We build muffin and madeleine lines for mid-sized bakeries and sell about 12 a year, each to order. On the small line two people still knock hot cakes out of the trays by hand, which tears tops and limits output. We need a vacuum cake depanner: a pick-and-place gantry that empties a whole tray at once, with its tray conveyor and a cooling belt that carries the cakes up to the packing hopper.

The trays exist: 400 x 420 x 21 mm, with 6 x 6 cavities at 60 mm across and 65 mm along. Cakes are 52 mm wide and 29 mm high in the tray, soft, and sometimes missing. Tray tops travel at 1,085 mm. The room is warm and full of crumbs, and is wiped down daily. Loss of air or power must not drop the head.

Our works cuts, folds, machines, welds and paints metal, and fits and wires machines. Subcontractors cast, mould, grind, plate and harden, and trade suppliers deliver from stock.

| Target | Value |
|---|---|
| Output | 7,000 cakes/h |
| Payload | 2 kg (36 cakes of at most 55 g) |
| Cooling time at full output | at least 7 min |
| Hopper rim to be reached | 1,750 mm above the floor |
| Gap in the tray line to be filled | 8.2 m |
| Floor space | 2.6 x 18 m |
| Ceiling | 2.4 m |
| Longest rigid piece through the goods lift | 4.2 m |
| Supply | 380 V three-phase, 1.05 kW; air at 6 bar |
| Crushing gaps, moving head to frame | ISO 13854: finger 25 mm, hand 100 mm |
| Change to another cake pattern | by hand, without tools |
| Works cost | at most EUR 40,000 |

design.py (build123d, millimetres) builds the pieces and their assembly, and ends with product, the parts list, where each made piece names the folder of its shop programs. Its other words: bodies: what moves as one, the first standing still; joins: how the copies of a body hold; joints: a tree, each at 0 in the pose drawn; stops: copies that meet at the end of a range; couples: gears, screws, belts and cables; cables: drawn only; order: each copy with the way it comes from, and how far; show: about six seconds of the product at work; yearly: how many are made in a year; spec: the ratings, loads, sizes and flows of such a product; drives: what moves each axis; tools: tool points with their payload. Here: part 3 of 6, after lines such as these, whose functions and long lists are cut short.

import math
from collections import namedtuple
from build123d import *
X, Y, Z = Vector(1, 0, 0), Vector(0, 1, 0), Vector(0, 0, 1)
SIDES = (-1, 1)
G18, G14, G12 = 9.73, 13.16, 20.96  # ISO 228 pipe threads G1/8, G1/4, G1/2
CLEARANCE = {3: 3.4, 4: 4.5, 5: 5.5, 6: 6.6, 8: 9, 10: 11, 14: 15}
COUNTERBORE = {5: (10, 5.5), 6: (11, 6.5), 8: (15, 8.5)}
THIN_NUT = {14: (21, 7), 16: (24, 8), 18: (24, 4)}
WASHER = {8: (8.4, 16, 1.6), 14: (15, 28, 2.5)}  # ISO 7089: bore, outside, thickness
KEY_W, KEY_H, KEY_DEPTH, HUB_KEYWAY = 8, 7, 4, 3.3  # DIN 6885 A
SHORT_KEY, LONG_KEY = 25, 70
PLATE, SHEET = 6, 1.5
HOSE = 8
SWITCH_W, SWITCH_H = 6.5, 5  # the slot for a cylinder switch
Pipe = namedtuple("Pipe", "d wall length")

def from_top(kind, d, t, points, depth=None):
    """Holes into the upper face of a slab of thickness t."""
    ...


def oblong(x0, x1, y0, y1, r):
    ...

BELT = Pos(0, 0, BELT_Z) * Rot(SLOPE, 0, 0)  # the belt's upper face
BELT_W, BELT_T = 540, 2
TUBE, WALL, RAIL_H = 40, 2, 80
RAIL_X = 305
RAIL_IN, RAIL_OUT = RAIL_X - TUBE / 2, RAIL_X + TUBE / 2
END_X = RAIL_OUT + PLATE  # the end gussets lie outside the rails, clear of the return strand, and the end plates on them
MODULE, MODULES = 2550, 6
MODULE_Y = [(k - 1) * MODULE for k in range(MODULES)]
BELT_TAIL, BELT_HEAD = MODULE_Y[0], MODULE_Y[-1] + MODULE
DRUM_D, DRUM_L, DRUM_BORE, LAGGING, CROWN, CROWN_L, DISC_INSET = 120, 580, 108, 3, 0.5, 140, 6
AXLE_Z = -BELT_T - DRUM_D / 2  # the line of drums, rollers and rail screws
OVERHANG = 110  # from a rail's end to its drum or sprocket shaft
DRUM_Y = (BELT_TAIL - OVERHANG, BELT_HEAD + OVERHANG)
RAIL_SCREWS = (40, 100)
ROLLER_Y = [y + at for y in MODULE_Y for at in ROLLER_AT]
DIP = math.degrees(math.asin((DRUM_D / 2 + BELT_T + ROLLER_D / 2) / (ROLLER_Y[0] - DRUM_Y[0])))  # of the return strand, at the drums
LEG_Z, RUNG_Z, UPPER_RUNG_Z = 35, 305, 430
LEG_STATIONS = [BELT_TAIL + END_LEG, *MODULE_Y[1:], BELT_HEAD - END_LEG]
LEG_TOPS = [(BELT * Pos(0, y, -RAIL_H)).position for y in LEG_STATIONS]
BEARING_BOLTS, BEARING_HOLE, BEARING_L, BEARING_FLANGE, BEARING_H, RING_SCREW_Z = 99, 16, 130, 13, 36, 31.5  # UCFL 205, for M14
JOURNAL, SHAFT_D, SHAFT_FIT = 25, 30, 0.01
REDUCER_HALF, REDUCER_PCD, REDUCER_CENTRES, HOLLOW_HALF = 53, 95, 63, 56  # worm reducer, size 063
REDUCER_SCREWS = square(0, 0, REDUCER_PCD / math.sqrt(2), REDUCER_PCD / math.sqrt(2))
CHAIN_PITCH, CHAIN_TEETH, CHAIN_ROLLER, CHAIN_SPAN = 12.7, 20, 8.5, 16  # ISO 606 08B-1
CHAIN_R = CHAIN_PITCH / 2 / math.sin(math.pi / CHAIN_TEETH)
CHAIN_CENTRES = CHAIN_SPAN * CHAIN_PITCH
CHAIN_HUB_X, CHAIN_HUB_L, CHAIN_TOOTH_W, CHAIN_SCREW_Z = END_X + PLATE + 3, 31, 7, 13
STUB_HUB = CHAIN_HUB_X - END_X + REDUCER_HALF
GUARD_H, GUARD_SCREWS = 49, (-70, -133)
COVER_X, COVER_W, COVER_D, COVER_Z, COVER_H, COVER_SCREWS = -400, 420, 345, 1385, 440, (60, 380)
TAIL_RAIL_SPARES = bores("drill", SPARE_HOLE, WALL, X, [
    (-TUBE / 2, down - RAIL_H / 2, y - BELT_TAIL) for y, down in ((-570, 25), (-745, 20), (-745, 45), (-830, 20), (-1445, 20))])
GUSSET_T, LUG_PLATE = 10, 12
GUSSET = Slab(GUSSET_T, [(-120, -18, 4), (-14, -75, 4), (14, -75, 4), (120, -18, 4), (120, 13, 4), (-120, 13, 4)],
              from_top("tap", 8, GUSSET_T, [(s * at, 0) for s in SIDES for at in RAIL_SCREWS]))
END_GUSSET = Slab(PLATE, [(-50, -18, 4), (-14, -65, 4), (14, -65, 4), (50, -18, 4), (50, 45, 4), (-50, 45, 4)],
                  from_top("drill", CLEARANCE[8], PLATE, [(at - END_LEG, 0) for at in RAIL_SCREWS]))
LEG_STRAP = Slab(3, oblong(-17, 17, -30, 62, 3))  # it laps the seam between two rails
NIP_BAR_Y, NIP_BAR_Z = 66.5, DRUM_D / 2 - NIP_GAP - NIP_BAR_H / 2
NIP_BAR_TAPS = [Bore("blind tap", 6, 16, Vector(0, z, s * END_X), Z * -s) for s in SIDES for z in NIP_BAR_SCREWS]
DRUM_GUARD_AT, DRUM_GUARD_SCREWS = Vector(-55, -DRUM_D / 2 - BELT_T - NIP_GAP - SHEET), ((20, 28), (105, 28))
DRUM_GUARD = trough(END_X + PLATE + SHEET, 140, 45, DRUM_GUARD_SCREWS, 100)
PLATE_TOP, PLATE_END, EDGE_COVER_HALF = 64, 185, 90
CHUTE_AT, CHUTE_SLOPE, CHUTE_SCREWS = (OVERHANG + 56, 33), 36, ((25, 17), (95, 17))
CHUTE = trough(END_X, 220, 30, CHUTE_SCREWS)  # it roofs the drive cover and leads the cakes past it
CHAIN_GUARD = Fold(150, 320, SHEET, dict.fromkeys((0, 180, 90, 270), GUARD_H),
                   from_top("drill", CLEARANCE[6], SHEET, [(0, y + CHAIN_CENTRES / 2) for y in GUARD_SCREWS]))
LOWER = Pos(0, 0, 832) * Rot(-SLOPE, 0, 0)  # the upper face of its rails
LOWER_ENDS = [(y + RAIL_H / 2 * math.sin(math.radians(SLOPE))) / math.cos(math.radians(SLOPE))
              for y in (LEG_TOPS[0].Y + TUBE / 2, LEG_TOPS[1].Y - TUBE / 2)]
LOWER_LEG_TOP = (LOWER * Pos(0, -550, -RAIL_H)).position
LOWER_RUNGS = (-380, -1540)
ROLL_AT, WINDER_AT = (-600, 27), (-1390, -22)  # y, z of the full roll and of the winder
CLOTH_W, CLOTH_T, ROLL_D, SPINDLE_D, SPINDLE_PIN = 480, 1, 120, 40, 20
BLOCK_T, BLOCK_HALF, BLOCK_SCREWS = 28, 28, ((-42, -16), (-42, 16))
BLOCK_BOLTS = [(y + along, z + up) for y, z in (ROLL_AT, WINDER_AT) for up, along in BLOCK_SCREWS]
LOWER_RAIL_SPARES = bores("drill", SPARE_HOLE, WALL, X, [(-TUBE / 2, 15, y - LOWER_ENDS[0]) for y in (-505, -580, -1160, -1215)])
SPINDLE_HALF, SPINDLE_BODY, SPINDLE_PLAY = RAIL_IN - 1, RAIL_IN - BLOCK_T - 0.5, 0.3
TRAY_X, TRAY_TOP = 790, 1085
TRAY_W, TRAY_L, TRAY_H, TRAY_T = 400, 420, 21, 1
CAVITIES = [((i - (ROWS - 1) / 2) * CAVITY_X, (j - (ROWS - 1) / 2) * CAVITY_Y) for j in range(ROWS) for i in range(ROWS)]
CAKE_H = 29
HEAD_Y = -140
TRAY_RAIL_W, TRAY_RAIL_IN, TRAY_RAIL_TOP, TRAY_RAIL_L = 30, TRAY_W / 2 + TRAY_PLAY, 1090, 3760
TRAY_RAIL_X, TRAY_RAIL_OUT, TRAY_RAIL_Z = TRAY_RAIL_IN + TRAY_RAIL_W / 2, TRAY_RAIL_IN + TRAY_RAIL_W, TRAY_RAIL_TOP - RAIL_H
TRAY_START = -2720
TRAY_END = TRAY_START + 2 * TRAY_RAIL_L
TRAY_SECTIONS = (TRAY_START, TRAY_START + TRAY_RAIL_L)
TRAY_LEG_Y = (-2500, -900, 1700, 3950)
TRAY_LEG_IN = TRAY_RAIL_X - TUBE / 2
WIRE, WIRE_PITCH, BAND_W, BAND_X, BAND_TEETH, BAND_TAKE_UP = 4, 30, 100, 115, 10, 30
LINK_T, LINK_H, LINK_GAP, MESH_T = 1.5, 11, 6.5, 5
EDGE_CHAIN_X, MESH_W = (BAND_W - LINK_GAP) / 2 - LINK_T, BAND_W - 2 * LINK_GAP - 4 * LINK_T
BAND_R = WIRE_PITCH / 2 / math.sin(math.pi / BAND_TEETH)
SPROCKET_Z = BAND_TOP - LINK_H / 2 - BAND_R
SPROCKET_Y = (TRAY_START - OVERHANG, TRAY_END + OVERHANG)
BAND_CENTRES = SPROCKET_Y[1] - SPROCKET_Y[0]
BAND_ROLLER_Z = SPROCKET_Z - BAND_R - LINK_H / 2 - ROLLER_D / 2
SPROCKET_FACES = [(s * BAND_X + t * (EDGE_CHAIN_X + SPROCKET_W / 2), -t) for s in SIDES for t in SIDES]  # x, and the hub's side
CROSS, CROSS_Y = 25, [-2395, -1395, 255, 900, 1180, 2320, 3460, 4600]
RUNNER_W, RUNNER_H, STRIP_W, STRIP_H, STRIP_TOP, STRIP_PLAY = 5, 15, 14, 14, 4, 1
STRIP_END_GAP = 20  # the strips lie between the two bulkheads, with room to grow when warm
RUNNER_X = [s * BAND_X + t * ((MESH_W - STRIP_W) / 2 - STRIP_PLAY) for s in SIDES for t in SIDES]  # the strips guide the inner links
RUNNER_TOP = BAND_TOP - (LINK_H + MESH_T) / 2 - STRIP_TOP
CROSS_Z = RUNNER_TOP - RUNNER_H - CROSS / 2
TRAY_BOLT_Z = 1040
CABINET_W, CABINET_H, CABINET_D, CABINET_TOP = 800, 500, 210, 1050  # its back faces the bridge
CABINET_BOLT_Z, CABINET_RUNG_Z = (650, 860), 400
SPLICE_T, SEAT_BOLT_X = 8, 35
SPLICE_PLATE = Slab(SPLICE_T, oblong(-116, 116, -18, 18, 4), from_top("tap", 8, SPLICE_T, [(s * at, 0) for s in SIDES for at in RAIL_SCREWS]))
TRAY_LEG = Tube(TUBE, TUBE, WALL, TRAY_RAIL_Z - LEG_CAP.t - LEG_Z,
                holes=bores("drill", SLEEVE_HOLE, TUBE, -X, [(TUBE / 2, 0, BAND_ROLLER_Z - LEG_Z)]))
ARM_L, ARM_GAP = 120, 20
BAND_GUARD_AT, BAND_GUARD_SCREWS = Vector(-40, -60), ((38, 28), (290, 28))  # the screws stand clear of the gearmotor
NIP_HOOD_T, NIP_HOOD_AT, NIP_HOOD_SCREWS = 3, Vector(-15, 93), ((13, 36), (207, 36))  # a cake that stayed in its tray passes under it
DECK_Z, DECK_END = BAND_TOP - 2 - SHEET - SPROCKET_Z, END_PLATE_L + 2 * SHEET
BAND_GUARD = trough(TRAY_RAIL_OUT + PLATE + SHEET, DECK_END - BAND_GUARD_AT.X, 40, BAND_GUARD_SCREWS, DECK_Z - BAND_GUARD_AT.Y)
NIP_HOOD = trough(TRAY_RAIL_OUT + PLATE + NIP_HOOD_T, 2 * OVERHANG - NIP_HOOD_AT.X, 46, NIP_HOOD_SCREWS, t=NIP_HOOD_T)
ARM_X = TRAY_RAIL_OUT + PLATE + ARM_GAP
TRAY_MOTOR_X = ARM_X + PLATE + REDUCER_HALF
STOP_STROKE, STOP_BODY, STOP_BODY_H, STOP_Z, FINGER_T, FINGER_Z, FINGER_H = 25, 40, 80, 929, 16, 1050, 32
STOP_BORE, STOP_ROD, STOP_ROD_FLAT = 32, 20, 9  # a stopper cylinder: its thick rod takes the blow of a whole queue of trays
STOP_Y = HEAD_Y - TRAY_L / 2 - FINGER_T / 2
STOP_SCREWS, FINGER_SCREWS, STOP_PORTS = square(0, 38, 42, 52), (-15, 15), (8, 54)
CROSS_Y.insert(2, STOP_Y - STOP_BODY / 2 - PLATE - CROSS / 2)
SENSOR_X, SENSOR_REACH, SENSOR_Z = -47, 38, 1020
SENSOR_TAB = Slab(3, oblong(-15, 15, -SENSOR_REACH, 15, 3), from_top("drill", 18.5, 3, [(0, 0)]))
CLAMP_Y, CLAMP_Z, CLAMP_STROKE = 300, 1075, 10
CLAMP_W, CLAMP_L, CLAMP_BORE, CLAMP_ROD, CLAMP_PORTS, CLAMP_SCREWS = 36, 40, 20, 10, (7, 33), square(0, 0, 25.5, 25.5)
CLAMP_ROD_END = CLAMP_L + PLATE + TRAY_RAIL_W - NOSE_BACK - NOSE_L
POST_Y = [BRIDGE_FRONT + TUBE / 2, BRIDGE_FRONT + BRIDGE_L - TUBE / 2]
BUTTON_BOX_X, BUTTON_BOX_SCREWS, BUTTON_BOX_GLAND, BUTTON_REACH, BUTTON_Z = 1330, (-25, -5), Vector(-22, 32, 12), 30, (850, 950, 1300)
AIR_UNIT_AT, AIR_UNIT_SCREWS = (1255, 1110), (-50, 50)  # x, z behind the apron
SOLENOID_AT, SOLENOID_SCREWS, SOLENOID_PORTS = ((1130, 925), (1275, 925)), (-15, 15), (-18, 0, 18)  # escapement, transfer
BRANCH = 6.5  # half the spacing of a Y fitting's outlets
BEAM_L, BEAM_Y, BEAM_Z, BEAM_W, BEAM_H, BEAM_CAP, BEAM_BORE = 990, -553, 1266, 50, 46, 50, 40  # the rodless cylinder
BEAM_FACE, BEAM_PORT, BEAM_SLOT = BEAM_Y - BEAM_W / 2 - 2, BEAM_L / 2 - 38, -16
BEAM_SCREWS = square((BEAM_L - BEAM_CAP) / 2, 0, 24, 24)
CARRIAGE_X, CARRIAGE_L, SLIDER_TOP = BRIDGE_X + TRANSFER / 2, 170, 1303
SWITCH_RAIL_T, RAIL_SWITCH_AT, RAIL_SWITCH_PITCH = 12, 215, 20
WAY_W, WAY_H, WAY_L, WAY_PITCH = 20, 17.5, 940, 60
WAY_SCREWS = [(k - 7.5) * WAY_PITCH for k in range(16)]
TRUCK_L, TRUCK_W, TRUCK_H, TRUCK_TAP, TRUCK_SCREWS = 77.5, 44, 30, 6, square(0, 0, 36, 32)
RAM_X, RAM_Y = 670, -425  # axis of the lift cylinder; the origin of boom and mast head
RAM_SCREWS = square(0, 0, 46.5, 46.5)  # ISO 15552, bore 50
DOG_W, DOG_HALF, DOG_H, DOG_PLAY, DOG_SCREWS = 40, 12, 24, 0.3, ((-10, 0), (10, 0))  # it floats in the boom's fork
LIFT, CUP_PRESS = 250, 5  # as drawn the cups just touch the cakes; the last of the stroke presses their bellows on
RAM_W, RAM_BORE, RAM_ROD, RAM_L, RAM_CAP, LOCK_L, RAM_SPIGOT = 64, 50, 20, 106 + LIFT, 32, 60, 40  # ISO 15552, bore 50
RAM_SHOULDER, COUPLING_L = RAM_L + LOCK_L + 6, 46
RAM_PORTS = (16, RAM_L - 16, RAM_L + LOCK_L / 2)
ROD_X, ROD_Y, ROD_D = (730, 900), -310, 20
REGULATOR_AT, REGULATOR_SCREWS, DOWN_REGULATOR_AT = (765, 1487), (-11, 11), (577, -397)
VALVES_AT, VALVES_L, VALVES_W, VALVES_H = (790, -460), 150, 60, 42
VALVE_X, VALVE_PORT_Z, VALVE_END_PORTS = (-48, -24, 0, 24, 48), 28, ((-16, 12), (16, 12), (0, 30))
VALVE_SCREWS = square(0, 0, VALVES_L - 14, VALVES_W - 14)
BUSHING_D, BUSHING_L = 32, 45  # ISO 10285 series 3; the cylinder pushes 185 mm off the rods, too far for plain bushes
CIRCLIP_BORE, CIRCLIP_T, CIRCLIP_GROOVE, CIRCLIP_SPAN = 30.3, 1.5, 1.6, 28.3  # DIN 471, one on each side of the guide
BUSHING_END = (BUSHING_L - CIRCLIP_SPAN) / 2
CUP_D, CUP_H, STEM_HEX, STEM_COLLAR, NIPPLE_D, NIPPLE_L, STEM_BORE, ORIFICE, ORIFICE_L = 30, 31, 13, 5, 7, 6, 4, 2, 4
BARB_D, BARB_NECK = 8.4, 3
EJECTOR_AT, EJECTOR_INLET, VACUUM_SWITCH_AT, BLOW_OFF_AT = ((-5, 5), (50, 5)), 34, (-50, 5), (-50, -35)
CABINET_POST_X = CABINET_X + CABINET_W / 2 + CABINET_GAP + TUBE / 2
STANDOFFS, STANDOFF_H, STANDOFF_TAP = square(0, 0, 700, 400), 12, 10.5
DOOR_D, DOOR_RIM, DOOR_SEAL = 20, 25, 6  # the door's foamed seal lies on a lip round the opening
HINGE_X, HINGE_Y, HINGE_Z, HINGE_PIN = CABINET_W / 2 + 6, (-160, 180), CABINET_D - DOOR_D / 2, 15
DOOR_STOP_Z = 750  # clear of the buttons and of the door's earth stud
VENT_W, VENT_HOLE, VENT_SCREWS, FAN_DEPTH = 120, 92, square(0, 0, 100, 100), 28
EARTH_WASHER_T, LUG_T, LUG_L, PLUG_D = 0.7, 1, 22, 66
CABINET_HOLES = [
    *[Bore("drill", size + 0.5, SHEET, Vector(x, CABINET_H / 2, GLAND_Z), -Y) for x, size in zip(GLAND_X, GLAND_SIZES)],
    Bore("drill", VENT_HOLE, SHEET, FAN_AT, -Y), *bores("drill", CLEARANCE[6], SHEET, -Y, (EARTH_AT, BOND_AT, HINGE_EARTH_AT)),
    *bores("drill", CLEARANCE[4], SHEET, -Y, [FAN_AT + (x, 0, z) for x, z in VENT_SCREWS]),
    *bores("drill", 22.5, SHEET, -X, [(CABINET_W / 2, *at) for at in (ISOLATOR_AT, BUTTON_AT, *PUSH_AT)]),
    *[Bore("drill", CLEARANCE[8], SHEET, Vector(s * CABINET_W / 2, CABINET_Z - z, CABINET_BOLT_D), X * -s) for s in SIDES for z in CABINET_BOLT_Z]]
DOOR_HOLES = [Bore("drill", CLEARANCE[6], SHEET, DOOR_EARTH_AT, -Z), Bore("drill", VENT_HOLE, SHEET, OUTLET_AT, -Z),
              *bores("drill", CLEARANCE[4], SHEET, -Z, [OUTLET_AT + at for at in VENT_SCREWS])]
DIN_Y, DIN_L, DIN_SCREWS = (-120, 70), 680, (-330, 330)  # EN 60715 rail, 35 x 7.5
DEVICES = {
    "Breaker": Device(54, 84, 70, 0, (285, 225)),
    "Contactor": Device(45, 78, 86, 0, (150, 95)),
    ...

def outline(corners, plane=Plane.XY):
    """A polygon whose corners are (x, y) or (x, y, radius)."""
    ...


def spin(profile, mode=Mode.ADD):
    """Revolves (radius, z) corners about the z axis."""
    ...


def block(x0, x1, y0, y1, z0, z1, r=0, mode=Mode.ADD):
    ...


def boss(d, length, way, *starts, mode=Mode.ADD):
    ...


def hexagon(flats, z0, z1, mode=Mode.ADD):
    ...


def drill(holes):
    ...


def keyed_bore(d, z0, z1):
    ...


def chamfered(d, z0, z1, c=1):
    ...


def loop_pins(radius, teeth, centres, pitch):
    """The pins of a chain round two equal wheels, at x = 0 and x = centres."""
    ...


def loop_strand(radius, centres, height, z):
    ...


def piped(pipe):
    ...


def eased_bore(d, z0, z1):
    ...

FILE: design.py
def make_wire_band():
    with BuildPart() as part:
        extrude(loop_strand(BAND_R, BAND_CENTRES, MESH_T, -MESH_W / 2), MESH_W)  # spirals with 3 mm openings
        for z in (s * EDGE_CHAIN_X + t * (LINK_GAP + LINK_T) / 2 for s in SIDES for t in SIDES):
            extrude(loop_strand(BAND_R, BAND_CENTRES, LINK_H, z - LINK_T / 2), LINK_T)  # link plates
        with Locations(*loop_pins(BAND_R, BAND_TEETH, BAND_CENTRES, WIRE_PITCH)):
            Cylinder(WIRE / 2, BAND_W - LINK_T)
    return part.part


def make_wear_strip():
    with BuildPart() as part:
        block(-STRIP_W / 2, STRIP_W / 2, -STRIP_TOP, STRIP_H - STRIP_TOP, STRIP_END_GAP, TRAY_RAIL_L - STRIP_END_GAP, 2)
        block(0.02 - RUNNER_W / 2, RUNNER_W / 2 - 0.02, 0, STRIP_H, 0, TRAY_RAIL_L, mode=Mode.SUBTRACT)
    return part.part


def make_drive_chain():
    with BuildPart() as part:
        with Locations(*loop_pins(CHAIN_R, CHAIN_TEETH, CHAIN_CENTRES, CHAIN_PITCH)):
            Cylinder(CHAIN_ROLLER / 2, 8)
        for z in (-7, 4):
            extrude(loop_strand(CHAIN_R, CHAIN_CENTRES, 11.8, z), 3)  # link plates
    return part.part


def make_chain_sprocket():
    with BuildPart() as part:
        with BuildSketch(Plane.XY.offset(CHAIN_HUB_L - CHAIN_TOOTH_W)):
            Circle(CHAIN_R + 1.5)
            with PolarLocations(CHAIN_R + 0.5, CHAIN_TEETH):
                Circle(CHAIN_ROLLER / 2 + 0.5, mode=Mode.SUBTRACT)
        extrude(amount=CHAIN_TOOTH_W)
        boss(50, CHAIN_HUB_L, Z, (0, 0, 0))
        keyed_bore(JOURNAL, 0, CHAIN_HUB_L)
        boss(6, 25, X, (0, 0, CHAIN_SCREW_Z), mode=Mode.SUBTRACT)
    return part.part


def make_gearmotor(motor_d, motor_l):
    """Worm reducer with its output along z; the IEC B14 motor points to -x."""
    with BuildPart() as part:
        block(-72, 72, -72, 102, 6 - REDUCER_HALF, REDUCER_HALF - 6, 18)
        boss(112, 2 * REDUCER_HALF, Z, (0, 0, -REDUCER_HALF))
        boss(70, 165, -X, (78, REDUCER_CENTRES, 0))
        boss(104, 12, -X, (-85, REDUCER_CENTRES, 0))
        with BuildSketch(Plane((-97, REDUCER_CENTRES, 0), x_dir=Y, z_dir=-X)):
            Circle(motor_d / 2 - 10)
            with PolarLocations(motor_d / 2 - 8, 20):
                Rectangle(12, 3)
        extrude(amount=140)
        boss(motor_d, motor_l - 140, -X, (-237, REDUCER_CENTRES, 0))  # fan cowl
        fillet(part.edges().sort_by(Axis.X)[0], 14)
        block(-205, -120, REDUCER_CENTRES - motor_d / 2 - 40, REDUCER_CENTRES - 30, -42, 42, 6)  # terminal box
        boss(22, 20, -X, (-205, REDUCER_CENTRES - motor_d / 2 - 22, 0))
        spin([(0, -REDUCER_HALF), (20, -REDUCER_HALF), (20, -18), (50, -18), (50, 18), (20, 18), (20, REDUCER_HALF), (0, REDUCER_HALF)], Mode.SUBTRACT)
        boss(8, 16, -Z, *[(x, y, REDUCER_HALF) for x, y in REDUCER_SCREWS], mode=Mode.SUBTRACT)
    return part.part


def make_reducer_output(hollow):
    """The worm wheel on a hollow shaft of 25 H7, or with a keyed stub of 25."""
    with BuildPart() as part:
        boss(39.94, 2 * HOLLOW_HALF, Z, (0, 0, -HOLLOW_HALF))
        Cylinder(49, 35.9)
        if hollow:
            keyed_bore(JOURNAL, -HOLLOW_HALF, HOLLOW_HALF)
        else:
            boss(JOURNAL - SHAFT_FIT, STUB_HUB + CHAIN_HUB_L + 2, Z, (0, 0, 0))
            with BuildSketch(Plane((JOURNAL / 2 - KEY_DEPTH, 0, STUB_HUB + CHAIN_HUB_L / 2), x_dir=Z, z_dir=X)):
                SlotOverall(SHORT_KEY, KEY_W)
            extrude(amount=KEY_H, mode=Mode.SUBTRACT)
    return part.part


# ================================================================ bought guides
def way_section(grow=0):
    half = [(WAY_W / 2 + grow, 0), (WAY_W / 2 + grow, 5), (7 + grow, 8), (7 + grow, 10), (WAY_W / 2 + grow, 13), (WAY_W / 2 + grow, WAY_H + grow)]
    return outline([*half, *[(-y, z) for y, z in half[::-1]]], Plane.YZ)


def make_guide_rail():
    with BuildPart() as part:
        extrude(way_section(), WAY_L / 2, both=True)
        spots = [(x, 0) for x in WAY_SCREWS]
        drill(from_top("drill", 6, WAY_H, spots) + from_top("flat", 9.5, WAY_H, spots, 8.5))
    return part.part


def make_guide_block():
    with BuildPart() as part:
        block(-25.25, 25.25, -TRUCK_W / 2, TRUCK_W / 2, 4.6, TRUCK_H)
        block(-TRUCK_L / 2, TRUCK_L / 2, 0.5 - TRUCK_W / 2, TRUCK_W / 2 - 0.5, 4.6, TRUCK_H - 1, 2)  # end caps and wipers
        extrude(way_section(0.05), TRUCK_L, both=True, mode=Mode.SUBTRACT)
        boss(5, TRUCK_TAP, -Z, *level(TRUCK_SCREWS, TRUCK_H), mode=Mode.SUBTRACT)
    return part.part


def make_ball_bushing():
    with BuildPart() as part:
        spin(chamfered(BUSHING_D, 0, BUSHING_L)[-2:0:-1] + eased_bore(ROD_D + 0.04, 0, BUSHING_L))
        for z in (BUSHING_END - CIRCLIP_GROOVE, BUSHING_L - BUSHING_END):
            spin([corner[:2] for corner in oblong(CIRCLIP_BORE / 2, BUSHING_D, z, z + CIRCLIP_GROOVE, 0)], Mode.SUBTRACT)
    return part.part


# ================================================================ bought air equipment
def make_transfer_cylinder():
    """Slotted barrel along z between two end caps; x is up, and +y lies on the brackets."""
    inner = BEAM_L / 2 - BEAM_CAP
    with BuildPart() as part:
        block(-BEAM_H / 2, BEAM_H / 2, -BEAM_W / 2, BEAM_W / 2, -inner, inner, 3)
        Cylinder(BEAM_BORE / 2, 2 * inner, mode=Mode.SUBTRACT)
        block(0, BEAM_H, -3, 3, -inner, inner, mode=Mode.SUBTRACT)
        block(BEAM_SLOT - SWITCH_W / 2, BEAM_SLOT + SWITCH_W / 2, -BEAM_W, SWITCH_H - BEAM_W / 2, -inner, inner, mode=Mode.SUBTRACT)
        for z in (-BEAM_L / 2, inner):
            block(-BEAM_H / 2 - 2, BEAM_H / 2 + 2, -BEAM_W / 2 - 2, BEAM_W / 2 + 2, z, z + BEAM_CAP, 3)
        boss(6, 14, -Y, *[(x, BEAM_W / 2 + 2, s * z) for s in SIDES for z, x in BEAM_SCREWS], mode=Mode.SUBTRACT)
        boss(14, 16, -X, *[(-BEAM_H / 2 - 2, 0, s * BEAM_PORT) for s in SIDES])  # G1/4 throttle fittings
    return part.part


def make_transfer_piston():
    with BuildPart() as part:
        Cylinder(BEAM_BORE / 2 - 0.04, 136)
        block(0, BEAM_H / 2 + 1, -2.9, 2.9, -40, 40)
        block(BEAM_H / 2 + 0.5, SLIDER_TOP - BEAM_Z, -DOG_HALF, DOG_HALF, -65, 65, 2)
        boss(6, 11, -X, *[(SLIDER_TOP - BEAM_Z, 0, z) for z, _ in DOG_SCREWS], mode=Mode.SUBTRACT)
    return part.part


def make_lift_cylinder():
    """Profile barrel, end caps and the rod lock on top; ports toward +y."""
    half = RAM_W / 2
    with BuildPart() as part:
        with BuildSketch(Plane.XY.offset(RAM_CAP)):
            RectangleRounded(RAM_W - 2, RAM_W - 2, 8)
            for offset in (-10, 10):
                with PolarLocations(half - 1, 4), Locations((0, offset)):
                    Rectangle(2 * SWITCH_H, SWITCH_W, mode=Mode.SUBTRACT)
        extrude(amount=RAM_L - 2 * RAM_CAP)
        for z in (0, RAM_L - RAM_CAP):
            block(-half, half, -half, half, z, z + RAM_CAP, 6)
        block(2 - half, half - 2, 2 - half, half - 2, RAM_L, RAM_L + LOCK_L, 6)
        boss(RAM_SPIGOT - 0.1, 4, -Z, (0, 0, 0))
        boss(15, 22, Y, *[(0, half - 3, z) for z in RAM_PORTS])  # G1/4 throttle elbows
        boss(RAM_BORE, LIFT + 30, Z, (0, 0, RAM_CAP), mode=Mode.SUBTRACT)
        boss(RAM_ROD + 0.08, RAM_L + LOCK_L, Z, (0, 0, RAM_CAP), mode=Mode.SUBTRACT)
        boss(8, 17, Z, *[(x, y, 0) for x, y in RAM_SCREWS], mode=Mode.SUBTRACT)
    return part.part


def make_lift_piston():
    with BuildPart() as part:
        spin([(0, RAM_CAP), (RAM_BORE / 2 - 0.04, RAM_CAP), (RAM_BORE / 2 - 0.04, RAM_CAP + 30), (RAM_ROD / 2, RAM_CAP + 30),
              (RAM_ROD / 2, RAM_SHOULDER), (8, RAM_SHOULDER), (8, RAM_SHOULDER + 32), (0, RAM_SHOULDER + 32)])
    return part.part


def make_floating_coupling():
    with BuildPart() as part:
        spin([(0, -22), (16, -22), (20, -18), (20, 0), (8, 0), (8, 20), (0, 20)])
        hexagon(27, -COUPLING_L, -22)
        boss(16, 26, Z, (0, 0, -COUPLING_L), mode=Mode.SUBTRACT)
    return part.part


def flatted_rod(z0, z1, play=0, mode=Mode.ADD):
    with BuildSketch(Plane.XY.offset(z0), mode=Mode.PRIVATE) as sketch:
        Circle(STOP_ROD / 2 + play)
        split(bisect_by=Plane.YZ.offset(STOP_ROD_FLAT + play), keep=Keep.BOTTOM)
    extrude(sketch.sketch, z1 - z0, mode=mode)


def make_stop_cylinder():
    with BuildPart() as part:
        block(-30, 30, -STOP_BODY / 2, STOP_BODY / 2, 0, STOP_BODY_H, 4)
        boss(STOP_BORE, STOP_STROKE + 12, Z, (0, 0, 12), mode=Mode.SUBTRACT)
        flatted_rod(20, STOP_BODY_H, 0.04, Mode.SUBTRACT)
        boss(CLEARANCE[5], STOP_BODY, Y, *[(x, -STOP_BODY / 2, z) for x, z in STOP_SCREWS], mode=Mode.SUBTRACT)
        block(30 - SWITCH_H, 31, -SWITCH_W / 2, SWITCH_W / 2, 0, STOP_BODY_H, mode=Mode.SUBTRACT)
        boss(13, 14, Y, *[(0, STOP_BODY / 2, z) for z in STOP_PORTS])  # G1/8 fittings
    return part.part


def make_stop_piston():
    """The flat on its rod keeps the finger from turning."""
    top = FINGER_Z - STOP_Z
    with BuildPart() as part:
        boss(STOP_BORE - 0.08, 12, Z, (0, 0, 12 + STOP_STROKE))
        flatted_rod(20 + STOP_STROKE, top - 12)
        block(-28, 28, -12, 12, top - 12, top, 3)
        boss(5, 12, -Z, *[(x, 0, top) for x in FINGER_SCREWS], mode=Mode.SUBTRACT)
    return part.part


def make_clamp_cylinder():
    with BuildPart() as part:
        block(-CLAMP_W / 2, CLAMP_W / 2, -CLAMP_W / 2, CLAMP_W / 2, 0, CLAMP_L, 3)
        boss(CLAMP_BORE, CLAMP_STROKE + 10, Z, (0, 0, 8), mode=Mode.SUBTRACT)
        boss(CLAMP_ROD + 0.08, CLAMP_L, Z, (0, 0, 8), mode=Mode.SUBTRACT)
        drill(from_top("drill", CLEARANCE[5], CLAMP_L, CLAMP_SCREWS))
        boss(10, 14, -Y, *[(0, -CLAMP_W / 2, z) for z in CLAMP_PORTS])  # M5 fittings
    return part.part


def make_clamp_piston():
    with BuildPart() as part:
        boss(CLAMP_BORE - 0.08, 10, Z, (0, 0, 8))
        boss(CLAMP_ROD, CLAMP_ROD_END - 8, Z, (0, 0, 8))
        boss(5, 10, -Z, (0, 0, CLAMP_ROD_END), mode=Mode.SUBTRACT)
    return part.part


def make_shock_absorber():
    with BuildPart() as part:
        spin([(0, 0), (5.5, 0), (5.5, -6), (7, -6), (7, -85), (0, -85)])
    return part.part


def make_valve_island():
    half = VALVES_L / 2
    with BuildPart() as part:
        block(-half, half, -VALVES_W / 2, VALVES_W / 2, 0, 16, 2)
        for x in (-half, half - 14):
            block(x, x + 14, -VALVES_W / 2, VALVES_W / 2, 0, VALVES_H, 2)
        for x in VALVE_X:
            block(x - 10, x + 10, -VALVES_W / 2 - 3, VALVES_W / 2 - 2, 16, VALVES_H - 2, 2)
        boss(13, 8, Y, *[(x, VALVES_W / 2 - 2, VALVE_PORT_Z) for x in VALVE_X])
        boss(13, 8, -Y, *[(x, -VALVES_W / 2, 8) for x in VALVE_X])
        boss(15, 12, X, *[(half, y, z) for y, z in VALVE_END_PORTS])
        drill(from_top("drill", CLEARANCE[5], VALVES_H, VALVE_SCREWS))
    return part.part


def make_suction_regulator():
    """Its back lies on z = 0; the gauge is on its left."""
    with BuildPart() as part:
        block(-16, 16, -16, 16, 0, 30, 3)
        boss(20, 22, Y, (0, 16, 15))
        boss(10, 14, -X, (-16, 0, 22))
        boss(34, 18, Z, (-39, -4, 14))
        boss(30, 1, -Z, (-39, -4, 32), mode=Mode.SUBTRACT)
        boss(13, 8, -Y, (0, -16, 15))
        boss(13, 8, X, (16, 0, 15))
        drill(from_top("drill", CLEARANCE[4], 30, [(x, x) for x in REGULATOR_SCREWS]))
    return part.part


def make_down_regulator():
    """It stands on z = 0; air comes in from +y and leaves toward +x."""
    with BuildPart() as part:
        block(-16, 16, -16, 16, 0, 30, 3)
        spin([(0, 30), (10, 30), (10, 60, 2), (0, 60)])
        boss(13, 8, Y, (0, 16, 16))
        boss(13, 8, X, (16, 0, 16))
        drill(from_top("drill", CLEARANCE[4], 30, [(x, x) for x in REGULATOR_SCREWS]))
    return part.part


def make_air_unit():
    """Lockable valve, filter regulator, fine filter and soft-start dump valve in a row, G1/2; its back lies on y = 0."""
    with BuildPart() as part:
        boss(30, 216, X, (-108, 28, 0))
        for x in (-75, -25, 25, 75):
            block(x - 23, x + 23, 4, 52, -24, 24, 5)
        block(-70, 70, 0, 14, -14, 14)
        boss(38, 80, -Z, (-25, 28, -24), (25, 28, -24))
        boss(32, 40, Z, (25, 28, 24))
        boss(28, 18, Z, (75, 28, 24))
        block(-90, -60, 16, 40, 24, 62, 3)
        boss(40, 18, Y, (25, 52, 0))
        boss(5, 10, Y, *[(x, 0, 0) for x in AIR_UNIT_SCREWS], mode=Mode.SUBTRACT)
    return part.part


def make_air_plug():
    with BuildPart() as part:
        spin([(3.6, 0), (11, 0), (11, 26), (6, 26), (6, 32), (4.8, 34), (6, 36), (6, 41), (5, 42), (5, 46), (3.6, 46)])
    return part.part


def make_solenoid_valve(coils, ports):
    with BuildPart() as part:
        block(-28, 28, 0, 20, -14, 14, 2)
        for s in coils:
            block(45 * s - 17, 45 * s + 17, 1, 23, -12, 20, 3)
        boss(12, 10, Y, *[(x, 20, z) for x, z in ports])
        boss(5, 10, Y, *[(x, 0, 0) for x in SOLENOID_SCREWS], mode=Mode.SUBTRACT)
    return part.part


def make_escapement_valve():
    return make_solenoid_valve((1,), [(0, 0), *((x, s * BRANCH) for x in SOLENOID_PORTS[::2] for s in SIDES)])


def make_transfer_valve():
    return make_solenoid_valve(SIDES, [(x, 0) for x in SOLENOID_PORTS])


def make_inlet_fitting():
    """A G1/4 push-in elbow; the hose comes from -y."""
    with BuildPart() as part:
        spin([(0, -9), (G14 / 2, -9), (G14 / 2, 6), (7.5, 6), (7.5, 22, 3), (0, 22)])
        hexagon(17, 0, 6)
        boss(13, 16, -Y, (0, 0, 13))
        boss(7, 24, Z, (0, 0, -9), mode=Mode.SUBTRACT)
        boss(HOSE, 16, -Y, (0, 0, 13), mode=Mode.SUBTRACT)
    return part.part


def make_twin_fitting():
    with BuildPart() as part:
        boss(G14, 9, -Z, (0, 0, 0))
        hexagon(17, 0, 6)
        block(-2 * HOSE, 2 * HOSE, -7.5, 7.5, 6, 24, 7)
        boss(7, 22, Z, (0, 0, -9), mode=Mode.SUBTRACT)
        block(-HOSE - 2, HOSE + 2, -3, 3, 9, 14, mode=Mode.SUBTRACT)
        boss(HOSE, 12, -Z, *[(s * HOSE, 0, 24) for s in SIDES], mode=Mode.SUBTRACT)
    return part.part


def make_ejector():
    """A straight-through air amplifier with its silencer; the jet's inlet points to -y."""
    with BuildPart() as part:
        spin([(0, -12), (G12 / 2, -12), (G12 / 2, 0), (16, 0), (16, 46), (11, 46), (11, 50), (14, 50), (14, 84), (0, 84)])
        boss(14, 30, -Y, (0, 0, EJECTOR_INLET))
        spin([(0, -12), (7, -12), (5, 20), (5, 40), (9, 84), (0, 84)], Mode.SUBTRACT)
        boss(HOSE, 30, -Y, (0, 0, EJECTOR_INLET), mode=Mode.SUBTRACT)
    return part.part


def make_suction_cup():
    with BuildPart() as part:
        r = CUP_D / 2
        spin([(NIPPLE_D / 2 - 0.2, 0), (7, 0), (7, -6), (r - 1, -11), (8, -16), (r - 1, -20.5), (8, -25), (r, -CUP_H), (r - 1.5, -CUP_H),
              (6.2, -25), (r - 3.5, -20.5), (6.2, -16), (r - 3.5, -11), (BARB_D / 2 - 0.2, -7), (BARB_D / 2 - 0.2, -BARB_NECK),
              (NIPPLE_D / 2 - 0.2, -BARB_NECK)])
    return part.part


# ================================================================ bought electrics
def cabinet_layer(inset, z0, z1, mode=Mode.ADD):
    block(inset - CABINET_W / 2, CABINET_W / 2 - inset, inset - CABINET_H / 2, CABINET_H / 2 - inset, z0, z1, 2, mode)


def make_cabinet_body():
    """A seam-welded box with a return flange, a lip, four studs for the chassis and two hinge pins."""
    depth = CABINET_D - DOOR_D
    with BuildPart() as part:
        cabinet_layer(0, 0, depth)
        cabinet_layer(DOOR_RIM - SHEET, depth, CABINET_D - DOOR_SEAL)
        cabinet_layer(SHEET, SHEET, depth - SHEET, Mode.SUBTRACT)
        cabinet_layer(DOOR_RIM, SHEET, CABINET_D, Mode.SUBTRACT)
        boss(14, STANDOFF_H, Z, *level(STANDOFFS, 0))
        boss(6, STANDOFF_TAP, -Z, *level(STANDOFFS, STANDOFF_H), mode=Mode.SUBTRACT)
        for y in HINGE_Y:
            block(CABINET_W / 2, HINGE_X + 5, y, y + 20, depth - 15, HINGE_Z + 5)
            boss(5, HINGE_PIN, -Y, (HINGE_X, y, HINGE_Z))
        drill(CABINET_HOLES)
    return part.part


def make_cabinet_door():
    """A pan with its seal, two lift-off knuckles and a quarter-turn lock."""
    with BuildPart() as part:
        cabinet_layer(2, CABINET_D - DOOR_D + 2, CABINET_D)
        cabinet_layer(2 + SHEET, 0, CABINET_D - SHEET, Mode.SUBTRACT)
        cabinet_layer(DOOR_RIM - 6, CABINET_D - DOOR_SEAL, CABINET_D - SHEET)
        cabinet_layer(DOOR_RIM + 4, 0, CABINET_D - SHEET, Mode.SUBTRACT)
        for y in HINGE_Y:
            block(CABINET_W / 2 - 2, HINGE_X, y - 20, y, HINGE_Z - 2, HINGE_Z + 4)
            boss(10, 20, -Y, (HINGE_X, y, HINGE_Z))
            boss(5.1, 20, -Y, (HINGE_X, y, HINGE_Z), mode=Mode.SUBTRACT)
        boss(28, 6, Z, (55 - CABINET_W / 2, 0, CABINET_D))
        boss(14, 5, Z, (55 - CABINET_W / 2, 0, CABINET_D + 1), mode=Mode.SUBTRACT)
        drill(DOOR_HOLES)
    return part.part


def make_cylinder_switch():
    with BuildPart() as part:
        block(-SWITCH_H, 0, -SWITCH_W / 2, SWITCH_W / 2, -14, 14)
    return part.part


def make_rail_switch():
    with BuildPart() as part:
        block(-22, RAIL_SWITCH_PITCH + 7, -7, 7, 0, 10, 2)
        block(-22, -10, 0, 17, 0, 10, 2)  # its eye looks over the rail
        drill(from_top("drill", CLEARANCE[4], 10, [(0, 0), (RAIL_SWITCH_PITCH, 0)]))
    return part.part


def make_vacuum_switch():
    with BuildPart() as part:
        boss(G18, 8, -Z, (0, 0, 0))
        hexagon(14, 0, 6)
        boss(16, 34, Z, (0, 0, 6))
    return part.part


def make_photocell():
    with BuildPart() as part:
        spin([(0, -40), (6, -40), (6, -28), (9, -28), (9, 30), (0, 30)])
    return part.part


def make_button_box():
    with BuildPart() as part:
        block(-34, 34, -22, 22, 0, 66, 5)
        boss(22, 8, Y, (8, 22, 28))
        boss(36, 10, Y, (8, 30, 28))
        boss(12, 10, -Y, BUTTON_BOX_GLAND)
        boss(5, 12, Z, *[(x, 0, 0) for x in BUTTON_BOX_SCREWS], mode=Mode.SUBTRACT)
    return part.part


def make_panel_switch(mushroom):
    """A 22 mm panel device: emergency stop or isolator."""
    with BuildPart() as part:
        boss(22, 45, -Z, (0, 0, 0))
        if mushroom:
            spin([(0, 0), (15, 0), (15, 10), (11, 10), (11, 18), (20, 18), (20, 30, 6), (0, 30)])
        else:
            block(-24, 24, -24, 24, 0, 8, 4)
            block(-5, 5, -22, 22, 8, 28, 3)
    return part.part


def make_push_button():
    with BuildPart() as part:
        spin([(0, -45), (11, -45), (11, 0), (15, 0), (15, 11, 2), (12, 11), (12, 10), (0, 10)])
    return part.part


def make_vent(fan):
    """A louvred grille outside the wall, with or without a fan behind it."""
    depth = FAN_DEPTH if fan else 4
    with BuildPart() as part:
        block(-VENT_W / 2, VENT_W / 2, -VENT_W / 2, VENT_W / 2, 0, 12, 6)
        boss(VENT_HOLE - 1, depth, -Z, (0, 0, 0))
        boss(VENT_HOLE - 5, depth + 10, -Z, (0, 0, 10), mode=Mode.SUBTRACT)
        with Locations((0, 0, 12)), GridLocations(0, 11, 1, 8):
            Box(86, 8, 10, mode=Mode.SUBTRACT)
        if fan:
            boss(36, depth - 4, Z, (0, 0, -depth))
            with Locations((0, 0, 8 - depth)), PolarLocations(30.5, 7):
                Box(27, 1.5, 14, rotation=(35, 0, 0))  # impeller
        boss(4, 8, Z, *level(VENT_SCREWS, 0), mode=Mode.SUBTRACT)
    return part.part


def make_earth_lock_washer():
    return piped(Pipe(11, 2.3, EARTH_WASHER_T))


def make_earth_lug():
    with BuildPart() as part:
        boss(11, LUG_T, Z, (0, 0, 0))
        block(0, LUG_L, -2, 2, 0, LUG_T)
        boss(5, 12, -X, (LUG_L, 0, 3))
        Hole(3.2)
    return part.part


def make_mains_plug():
    """IEC 60309, 16 A, five poles; the lead enters at z = 0."""
    with BuildPart() as part:
        spin([(0, 0), (12, 0), (17, 25), (26, 40), (28, 90), (PLUG_D / 2, 92), (PLUG_D / 2, 100), (28, 100), (28, 137), (25.5, 137),
              (25.5, 100), (0, 100)])
        with Locations((0, 0, 117)), PolarLocations(15.25, 5):
            Cylinder(2.5, 36)
    return part.part


def make_din_rail():
    with BuildPart() as part:
        half = [(13.5, 0), (13.5, 6.5), (17.5, 6.5), (17.5, 7.5), (12.5, 7.5), (12.5, 1)]
        extrude(outline([*half, *[(-y, z) for y, z in half[::-1]]], Plane.YZ), DIN_L / 2, both=True)
        drill(from_top("drill", CLEARANCE[5], 1, [(x, 0) for x in DIN_SCREWS]))
    return part.part


def make_device(name):
    """A housing that clips on the rail, with a row of terminal screws above and below."""
    w, h, depth = DEVICES[name][:3]
    with BuildPart() as part:
        half = [(h / 2, 3), (h / 2, depth - 16), (h / 2 - 16, depth - 16), (h / 2 - 16, depth)]
        claw = [(17.5, 7.5), (17.5, 6.5), (16.5, 6.5), (16.5, 3)]
        extrude(outline([*claw, *half, *[(-y, z) for y, z in (claw + half)[::-1]]], Plane.YZ), w / 2, both=True)
        with Locations((0, 0, depth - 16)), GridLocations(15, h - 16, max(1, w // 15), 2):
            Box(6, 6, 6, mode=Mode.SUBTRACT)
    return part.part


# ================================================================ what the machine works on
def make_tray():
    with BuildPart(mode=Mode.PRIVATE) as cavity:
        spin([(0, 0), (19.5, 0), (26.5, TRAY_H), (25.5, TRAY_H), (19, TRAY_T), (0, TRAY_T)])
    with BuildPart() as part:
        block(-TRAY_W / 2, TRAY_W / 2, -TRAY_L / 2, TRAY_L / 2, 0, TRAY_H, 10)
        block(2 - TRAY_W / 2, TRAY_W / 2 - 2, 2 - TRAY_L / 2, TRAY_L / 2 - 2, 0, TRAY_H - TRAY_T, 8, Mode.SUBTRACT)
        with Locations(*CAVITIES):
            Hole(25.8)
            add(cavity.part)
    return part.part


def make_cakes(spots):
    with BuildPart(mode=Mode.PRIVATE) as cake:
        spin([(0, 0), (18.5, 0), (26, CAKE_H - 7), (24, CAKE_H - 2.5), (CUP_D / 2, CAKE_H), (0, CAKE_H)])
    with BuildPart() as part:
        with Locations(*spots):
            add(cake.part)
    return part.part


# ================================================================ places
def stand(origin, z_dir=Z, x_dir=None):
    return Location(Plane(origin, x_dir=x_dir, z_dir=z_dir))


def lengthwise(x, y, z, t=PLATE, way=1):
    """An upright slab that runs along the conveyors, its middle at x."""
    return stand((x - way * t / 2, y, z), X * way, Y * way)


def crosswise(x, y, z, t=PLATE, way=1):
    """An upright slab that runs across the conveyors, its middle at y."""
    return stand((x, y + way * t / 2, z), Y * -way, X * way)


def on(frames, points, way=Z):
    """Screws and nuts at points of each placed piece, their heads toward way."""
    return [frame * stand(p, way) for frame in frames for p in points]


def level(points, z):
    return [(x, y, z) for x, y in points]


def clocked(frame, points, way=Z):
    """A diamond pin at the second point, its lands square to the line from the round pin at the first."""
    first, second = map(Vector, points)
    return frame * stand(second, way, second - first)


def pan(frame, start, fold, up=1):
    """A trough between two end plates, from start along the frame's x."""
    return frame * stand(Vector(start) + X * fold.l / 2, Y * up, Z * up)


def in_holes(frames, holes, out=0):
    """Screws or plugs in the holes of each placed piece, their heads this far out."""
    return [frame * stand(hole.at - hole.way * out, -hole.way) for frame in frames for hole in holes]


def scattered(y):
    """One batch of cakes as it has settled on the belt."""
    return [(1.1 * u + 4 * math.sin(y + 2.4 * k), y + 1.03 * v + 4 * math.cos(y + 1.7 * k)) for k, (u, v) in enumerate(CAVITIES)]


TRAYS, HEAD, RAM = Pos(TRAY_X, 0, 0), Pos(TRAY_X, HEAD_Y, 0), Pos(RAM_X, RAM_Y, 0)
PLACES = P = {}
WASHER_T = WASHER[8][2]

# cooling conveyor
for k, top in enumerate(LEG_TOPS):
    P[f"Belt leg {k + 1}"] = [Pos(s * RAIL_X, top.Y, LEG_Z) for s in SIDES]
P["Cover leg"] = [P[f"Belt leg {len(LEG_TOPS)}"].pop(0)]
P["Belt rung"] = ([stand((-RAIL_IN, top.Y, RUNG_Z), X, Z) for top in (*LEG_TOPS, LOWER_LEG_TOP)]
                  + [LOWER * stand((-RAIL_IN, y, -TUBE / 2 - 5), X, Z) for y in LOWER_RUNGS]
                  + [stand((-RAIL_IN, top.Y, UPPER_RUNG_Z), X, Z) for top in LEG_TOPS[-2:]])
P["Gusset"] = [BELT * lengthwise(s * (RAIL_IN - GUSSET_T / 2), y, AXLE_Z, GUSSET_T, s) for y in LEG_STATIONS[1:-1] for s in SIDES]
P["End gusset"] = [BELT * lengthwise(s * (RAIL_OUT + PLATE / 2), y, AXLE_Z, way=s) for y in LEG_STATIONS[::MODULES] for s in SIDES]
P["Leg strap"] = [lengthwise(s * (RAIL_OUT + LEG_STRAP.t / 2), top.Y, top.Z, LEG_STRAP.t, s) for top in LEG_TOPS[1:-1] for s in SIDES]
P["Belt rail"] = [BELT * stand((s * RAIL_X, y, -RAIL_H / 2), Y, X) for y in MODULE_Y for s in SIDES]
P["Tail rail"] = [P["Belt rail"].pop(0)]
P["Bed panel"] = [BELT * stand((0, y, -BELT_T), -Z, X) for y in ROLLER_Y]
P["Gusset screw"] = on(P["Gusset"], [hole.at + Z * TUBE for hole in GUSSET.holes])
P["Drum plate screw"] = in_holes(P["End gusset"], END_GUSSET.holes, PLATE + WASHER_T)
P["Return roller"] = P["Return axle"] = [BELT * stand((0, y, AXLE_Z), X, Z) for y in ROLLER_Y]
P["Return screw"] = [BELT * stand((s * RAIL_OUT, y, AXLE_Z), X * s) for y in ROLLER_Y for s in SIDES]

P["Tail plate"] = [BELT * lengthwise(s * (END_X + PLATE / 2), BELT_TAIL, AXLE_Z, way=-1) for s in SIDES]
P["Drive plate"], P["Drum plate"] = ([BELT * lengthwise(s * (END_X + PLATE / 2), BELT_HEAD, AXLE_Z)] for s in SIDES)
P["Edge cover"] = [BELT * stand((0, y + way * (PLATE_END - EDGE_COVER_HALF), AXLE_Z + PLATE_TOP), Z, X * s)
                   for y, way in zip((BELT_TAIL, BELT_HEAD), SIDES) for s in SIDES]
TAIL_NIP = BELT * stand((0, DRUM_Y[0], AXLE_Z), -X, -Y) * Rot(0, 0, -DIP)
DRIVE_END = BELT * stand((0, BELT_HEAD, AXLE_Z), X, Y)
P["Drum guard"] = [pan(TAIL_NIP, DRUM_GUARD_AT, DRUM_GUARD)]
P["Chute"] = [pan(DRIVE_END * Pos(*CHUTE_AT) * Rot(0, 0, -CHUTE_SLOPE), (0, 0), CHUTE)]
P["Nip bar"] = [TAIL_NIP * Pos(-NIP_BAR_Y, -NIP_BAR_Z), DRIVE_END * Pos(OVERHANG - NIP_BAR_Y, NIP_BAR_Z)]
P["Nip bar screw"] = in_holes(P["Nip bar"], NIP_BAR_TAPS, PLATE)
DRUMS = [BELT * stand((0, y, AXLE_Z), X, Z) for y in DRUM_Y]
P["Tail shaft"], P["Drum shaft"] = DRUMS[:1], DRUMS[1:]
P["Tail shell"] = [DRUMS[0] * Pos(0, 0, -DRUM_L / 2)]
P["Drive shell"] = P["Lagging"] = [DRUMS[1] * Pos(0, 0, -DRUM_L / 2)]
P["Drum disc"] = [drum * stand((0, 0, s * (DRUM_L / 2 - DISC_INSET)), Z * -s) for drum in DRUMS for s in SIDES]
P["Cooling belt"] = [BELT * Pos(0, 0, AXLE_Z)]
P["Belt gearmotor"] = P["Belt gearmotor output"] = [BELT * stand((REDUCER_HALF - END_X, DRUM_Y[1], AXLE_Z - CHAIN_CENTRES), -X, Z)]
P["Chain sprocket"] = [BELT * stand((-CHAIN_HUB_X, DRUM_Y[1], AXLE_Z - drop), -X, Z) for drop in (CHAIN_CENTRES, 0)]
P["Drive chain"] = [P["Chain sprocket"][0] * Pos(0, 0, CHAIN_HUB_L - CHAIN_TOOTH_W / 2)]
P["Chain guard"] = [BELT * stand((-END_X - PLATE - GUARD_H, DRUM_Y[1], AXLE_Z - CHAIN_CENTRES / 2), X, Y)]
P["Guard spacer"] = on(P["Chain guard"], [hole.at for hole in CHAIN_GUARD.holes])
P["Guard screw"] = on(P["Guard spacer"], [(0, 0, -SHEET)], -Z)
P["Drive cover"] = [stand((COVER_X + COVER_W / 2, LEG_TOPS[-1].Y + TUBE / 2, COVER_Z + COVER_H / 2), Y, Z)]
P["Cover back"] = [P["Drive cover"][0] * Pos(0, 0, COVER_D)]

# crumb cloth
P["Lower rail"] = [LOWER * stand((s * RAIL_X, LOWER_ENDS[0], -RAIL_H / 2), Y, X) for s in SIDES]
P["Lower leg"] = [Pos(s * RAIL_X, LOWER_LEG_TOP.Y, LEG_Z) for s in SIDES]
P["Spindle block"] = [LOWER * stand((s * (RAIL_IN - BLOCK_T / 2) - BLOCK_T / 2, *at), X, Z) for at in (ROLL_AT, WINDER_AT) for s in SIDES]
P["Spindle knob"] = on(P["Spindle block"], [(0, (SPINDLE_PIN - SPINDLE_PLAY) / 2 + 20, BLOCK_T / 2)], Y)
P["Block screw"] = [LOWER * stand((s * RAIL_OUT, y, z), X * s) for y, z in BLOCK_BOLTS for s in SIDES]
P["Cloth spindle"] = [LOWER * stand((0, *at), X) for at in (ROLL_AT, WINDER_AT)]
P["Crumb cloth"] = [LOWER]
P["Hole plug"] = in_holes(P["Tail rail"], TAIL_RAIL_SPARES) + in_holes(P["Lower rail"], LOWER_RAIL_SPARES)

# tray conveyor
TRAY_ENDS = ((TRAY_START, -1), (TRAY_END, 1))
P["Tray leg"] = [TRAYS * Pos(s * TRAY_RAIL_X, y, LEG_Z) for y in TRAY_LEG_Y for s in SIDES]
P["Leg cap"] = [leg * Pos(0, 0, TRAY_LEG.length) for leg in P["Tray leg"]]
P["Cabinet leg"], P["Cabinet post"] = [P["Tray leg"].pop(5)], [Pos(CABINET_POST_X, TRAY_LEG_Y[2], LEG_Z)]
P["Cabinet rung"] = [TRAYS * stand((TRAY_RAIL_X + TUBE / 2, TRAY_LEG_Y[2], CABINET_RUNG_Z), X, Z)]
P["Door stop"] = [Pos(CABINET_POST_X, TRAY_LEG_Y[2] + TUBE / 2, DOOR_STOP_Z)]
P["Tray rung"] = [TRAYS * stand((-TRAY_LEG_IN, y, RUNG_Z), X, Z) for y in TRAY_LEG_Y]
P["Tray rail"] = [TRAYS * stand((s * TRAY_RAIL_X, y, TRAY_RAIL_Z + RAIL_H / 2), Y * -way, X * -way) for y, way in TRAY_ENDS for s in SIDES]
P["Clamp rail"] = [P["Tray rail"].pop(0)]
P["Splice plate"] = [TRAYS * lengthwise(s * (TRAY_RAIL_IN - SPLICE_T / 2), TRAY_SECTIONS[1], TRAY_BOLT_Z, SPLICE_T, s) for s in SIDES]
P["Splice screw"] = in_holes(P["Splice plate"], SPLICE_PLATE.holes, TRAY_RAIL_W)
P["Seat lug"] = [TRAYS * stand((s * TRAY_RAIL_OUT, POST_Y[1], TRAY_RAIL_Z), Z, X * s) for s in SIDES]
P["Seat bolt"] = on(P["Seat lug"], [(SEAT_BOLT_X, 0, -TUBE)], -Z)
P["Cross member"] = [TRAYS * stand((-TRAY_RAIL_IN, y, CROSS_Z), X, Z) for y in CROSS_Y]
P["Runner"] = [TRAYS * stand((x, y, RUNNER_TOP - RUNNER_H / 2), Y, X) for y in TRAY_SECTIONS for x in RUNNER_X]
P["Wear strip"] = [runner * Pos(0, -RUNNER_H / 2, 0) for runner in P["Runner"]]
P["Hold down"] = [HEAD * stand((s * (TRAY_RAIL_OUT - 4), 0, TRAY_RAIL_TOP), Z, X * -s) for s in SIDES]
END_PLATES = [TRAYS * lengthwise(s * (TRAY_RAIL_OUT + PLATE / 2), y, SPROCKET_Z, way=way) for y, way in TRAY_ENDS for s in SIDES]
P["Sprocket plate"], P["Motor plate"], P["Idler plate"] = END_PLATES[:1], END_PLATES[1:2], END_PLATES[2:]
BAND_ENDS = [TRAYS * stand((0, y, SPROCKET_Z), X * way, Y * way) for y, way in TRAY_ENDS]
P["Band guard"] = [pan(end, BAND_GUARD_AT, BAND_GUARD) for end in BAND_ENDS]
P["Nip hood"] = [pan(BAND_ENDS[0], NIP_HOOD_AT, NIP_HOOD, -1)]
P["Deck"] = [end * stand((0, DECK_Z), Y, Z) for end in BAND_ENDS]
P["Bulkhead"] = [end * stand((0, 0), -X, Z) for end in BAND_ENDS]
P["Plate bolt"] = [TRAYS * stand((s * (TRAY_RAIL_OUT + PLATE + WASHER_T), y - way * at, TRAY_BOLT_Z), X * s)
                   for y, way in TRAY_ENDS for at in RAIL_SCREWS for s in SIDES]
BAND_SHAFTS = [TRAYS * stand((0, y, SPROCKET_Z), X, Z) for y in SPROCKET_Y]
P["Feed shaft"], P["Idler shaft"] = BAND_SHAFTS[:1], BAND_SHAFTS[1:]
P["Band sprocket"] = [shaft * stand((0, 0, x), Z * side, X) for shaft in BAND_SHAFTS for x, side in SPROCKET_FACES]
P["Wire band"] = [TRAYS * stand((s * BAND_X, SPROCKET_Y[0], SPROCKET_Z), X, Y) for s in SIDES]
P["Band roller"] = P["Band axle"] = [TRAYS * stand((0, y, BAND_ROLLER_Z), X, Z) for y in TRAY_LEG_Y]
P["Band roller screw"] = [TRAYS * stand((s * (TRAY_LEG_IN + TUBE), y, BAND_ROLLER_Z), X * s) for y in TRAY_LEG_Y for s in SIDES]
P["Tray gearmotor"] = P["Tray gearmotor output"] = [TRAYS * stand((TRAY_MOTOR_X, SPROCKET_Y[0], SPROCKET_Z), -X, Z)]
P["Torque arm"] = [TRAYS * lengthwise(ARM_X + PLATE / 2, SPROCKET_Y[0], SPROCKET_Z, way=-1)]
P["Arm spacer"] = on(P["Torque arm"], [(ARM_L, 0, PLATE)])
P["Arm bolt"] = on(P["Torque arm"], [(ARM_L, 0, 0)], -Z)
P["Arm nut"] = on(P["Torque arm"], [(ARM_L, 0, ARM_GAP + 2 * PLATE)])
P["Long key"] = [BAND_SHAFTS[0] * Pos(JOURNAL / 2 - KEY_DEPTH, 0, TRAY_MOTOR_X)]
P["End washer"] = [BAND_SHAFTS[0] * Pos(0, 0, TRAY_MOTOR_X + HOLLOW_HALF)]
P["End screw"] = on(P["End washer"], [(0, 0, 3)])
P["Stop bracket"] = [TRAYS * crosswise(0, STOP_Y - (STOP_BODY + PLATE) / 2, STOP_Z)]
P["Stop cylinder"] = P["Stop piston"] = [TRAYS * Pos(0, STOP_Y, STOP_Z)]
P["Stop screw"] = on(P["Stop cylinder"], [(x, STOP_BODY / 2, z) for x, z in STOP_SCREWS], Y)
P["Stop finger"] = [TRAYS * crosswise(0, STOP_Y, FINGER_Z, FINGER_T)]
P["Finger screw"] = [TRAYS * Pos(x, STOP_Y, FINGER_Z + FINGER_H - COUNTERBORE[5][1]) for x in FINGER_SCREWS]
P["Clamp plate"] = [TRAYS * lengthwise(-TRAY_RAIL_OUT - PLATE / 2, CLAMP_Y, CLAMP_Z)]
P["Clamp cylinder"] = P["Clamp piston"] = [P["Clamp plate"][0] * Pos(0, 0, -CLAMP_L)]
P["Clamp screw"] = on(P["Clamp cylinder"], level(CLAMP_SCREWS, 0), -Z)
P["Clamp nose"] = on(P["Clamp piston"], [(0, 0, CLAMP_ROD_END)])
P["Sensor tab"] = [TRAYS * Pos(SENSOR_X, CROSS_Y[k] + CROSS / 2 + SENSOR_REACH, SENSOR_Z) for k in (2, 1)]
P["Photocell"] = P["Sensor tab"]
P["Photocell nut"] = on(P["Sensor tab"], [(0, 0, -THIN_NUT[18][1]), (0, 0, SENSOR_TAB.t)])

# what both conveyors share
SHAFT_ENDS = [(shaft, out, s) for shafts, out in ((DRUMS, END_X), (BAND_SHAFTS, TRAY_RAIL_OUT)) for shaft in shafts for s in SIDES]
P["Bearing housing"] = [shaft * stand((0, 0, s * out), Z * -s, Y) for shaft, out, s in SHAFT_ENDS]
P["Bearing ring"] = [shaft * stand((0, 0, s * out), Z * -s, X) for shaft, out, s in SHAFT_ENDS]
P["Ring screw"] = on(P["Bearing ring"], [((JOURNAL - SHAFT_FIT) / 2 + 6, 0, RING_SCREW_Z)], X)
P["Bearing bolt"] = on(P["Bearing housing"], [(s * BEARING_BOLTS / 2, 0, -PLATE) for s in SIDES], -Z)
P["Bearing washer"] = on(P["Bearing housing"], [(s * BEARING_BOLTS / 2, 0, BEARING_FLANGE) for s in SIDES])
P["Bearing nut"] = on(P["Bearing washer"], [(0, 0, WASHER[14][2])])
P["Plate washer"] = on(P["Drum plate screw"] + P["Plate bolt"], [(0, 0, -WASHER_T)]) + on(P["Seat lug"], [(SEAT_BOLT_X, 0, PLATE)])
P["Plate nut"] = (on(P["Drum plate screw"], [(0, 0, -WASHER_T - 2 * PLATE - TUBE)], -Z)
                  + on(P["Plate bolt"], [(0, 0, -WASHER_T - PLATE - TRAY_RAIL_W)], -Z) + on(P["Plate washer"][-2:], [(0, 0, WASHER_T)]))
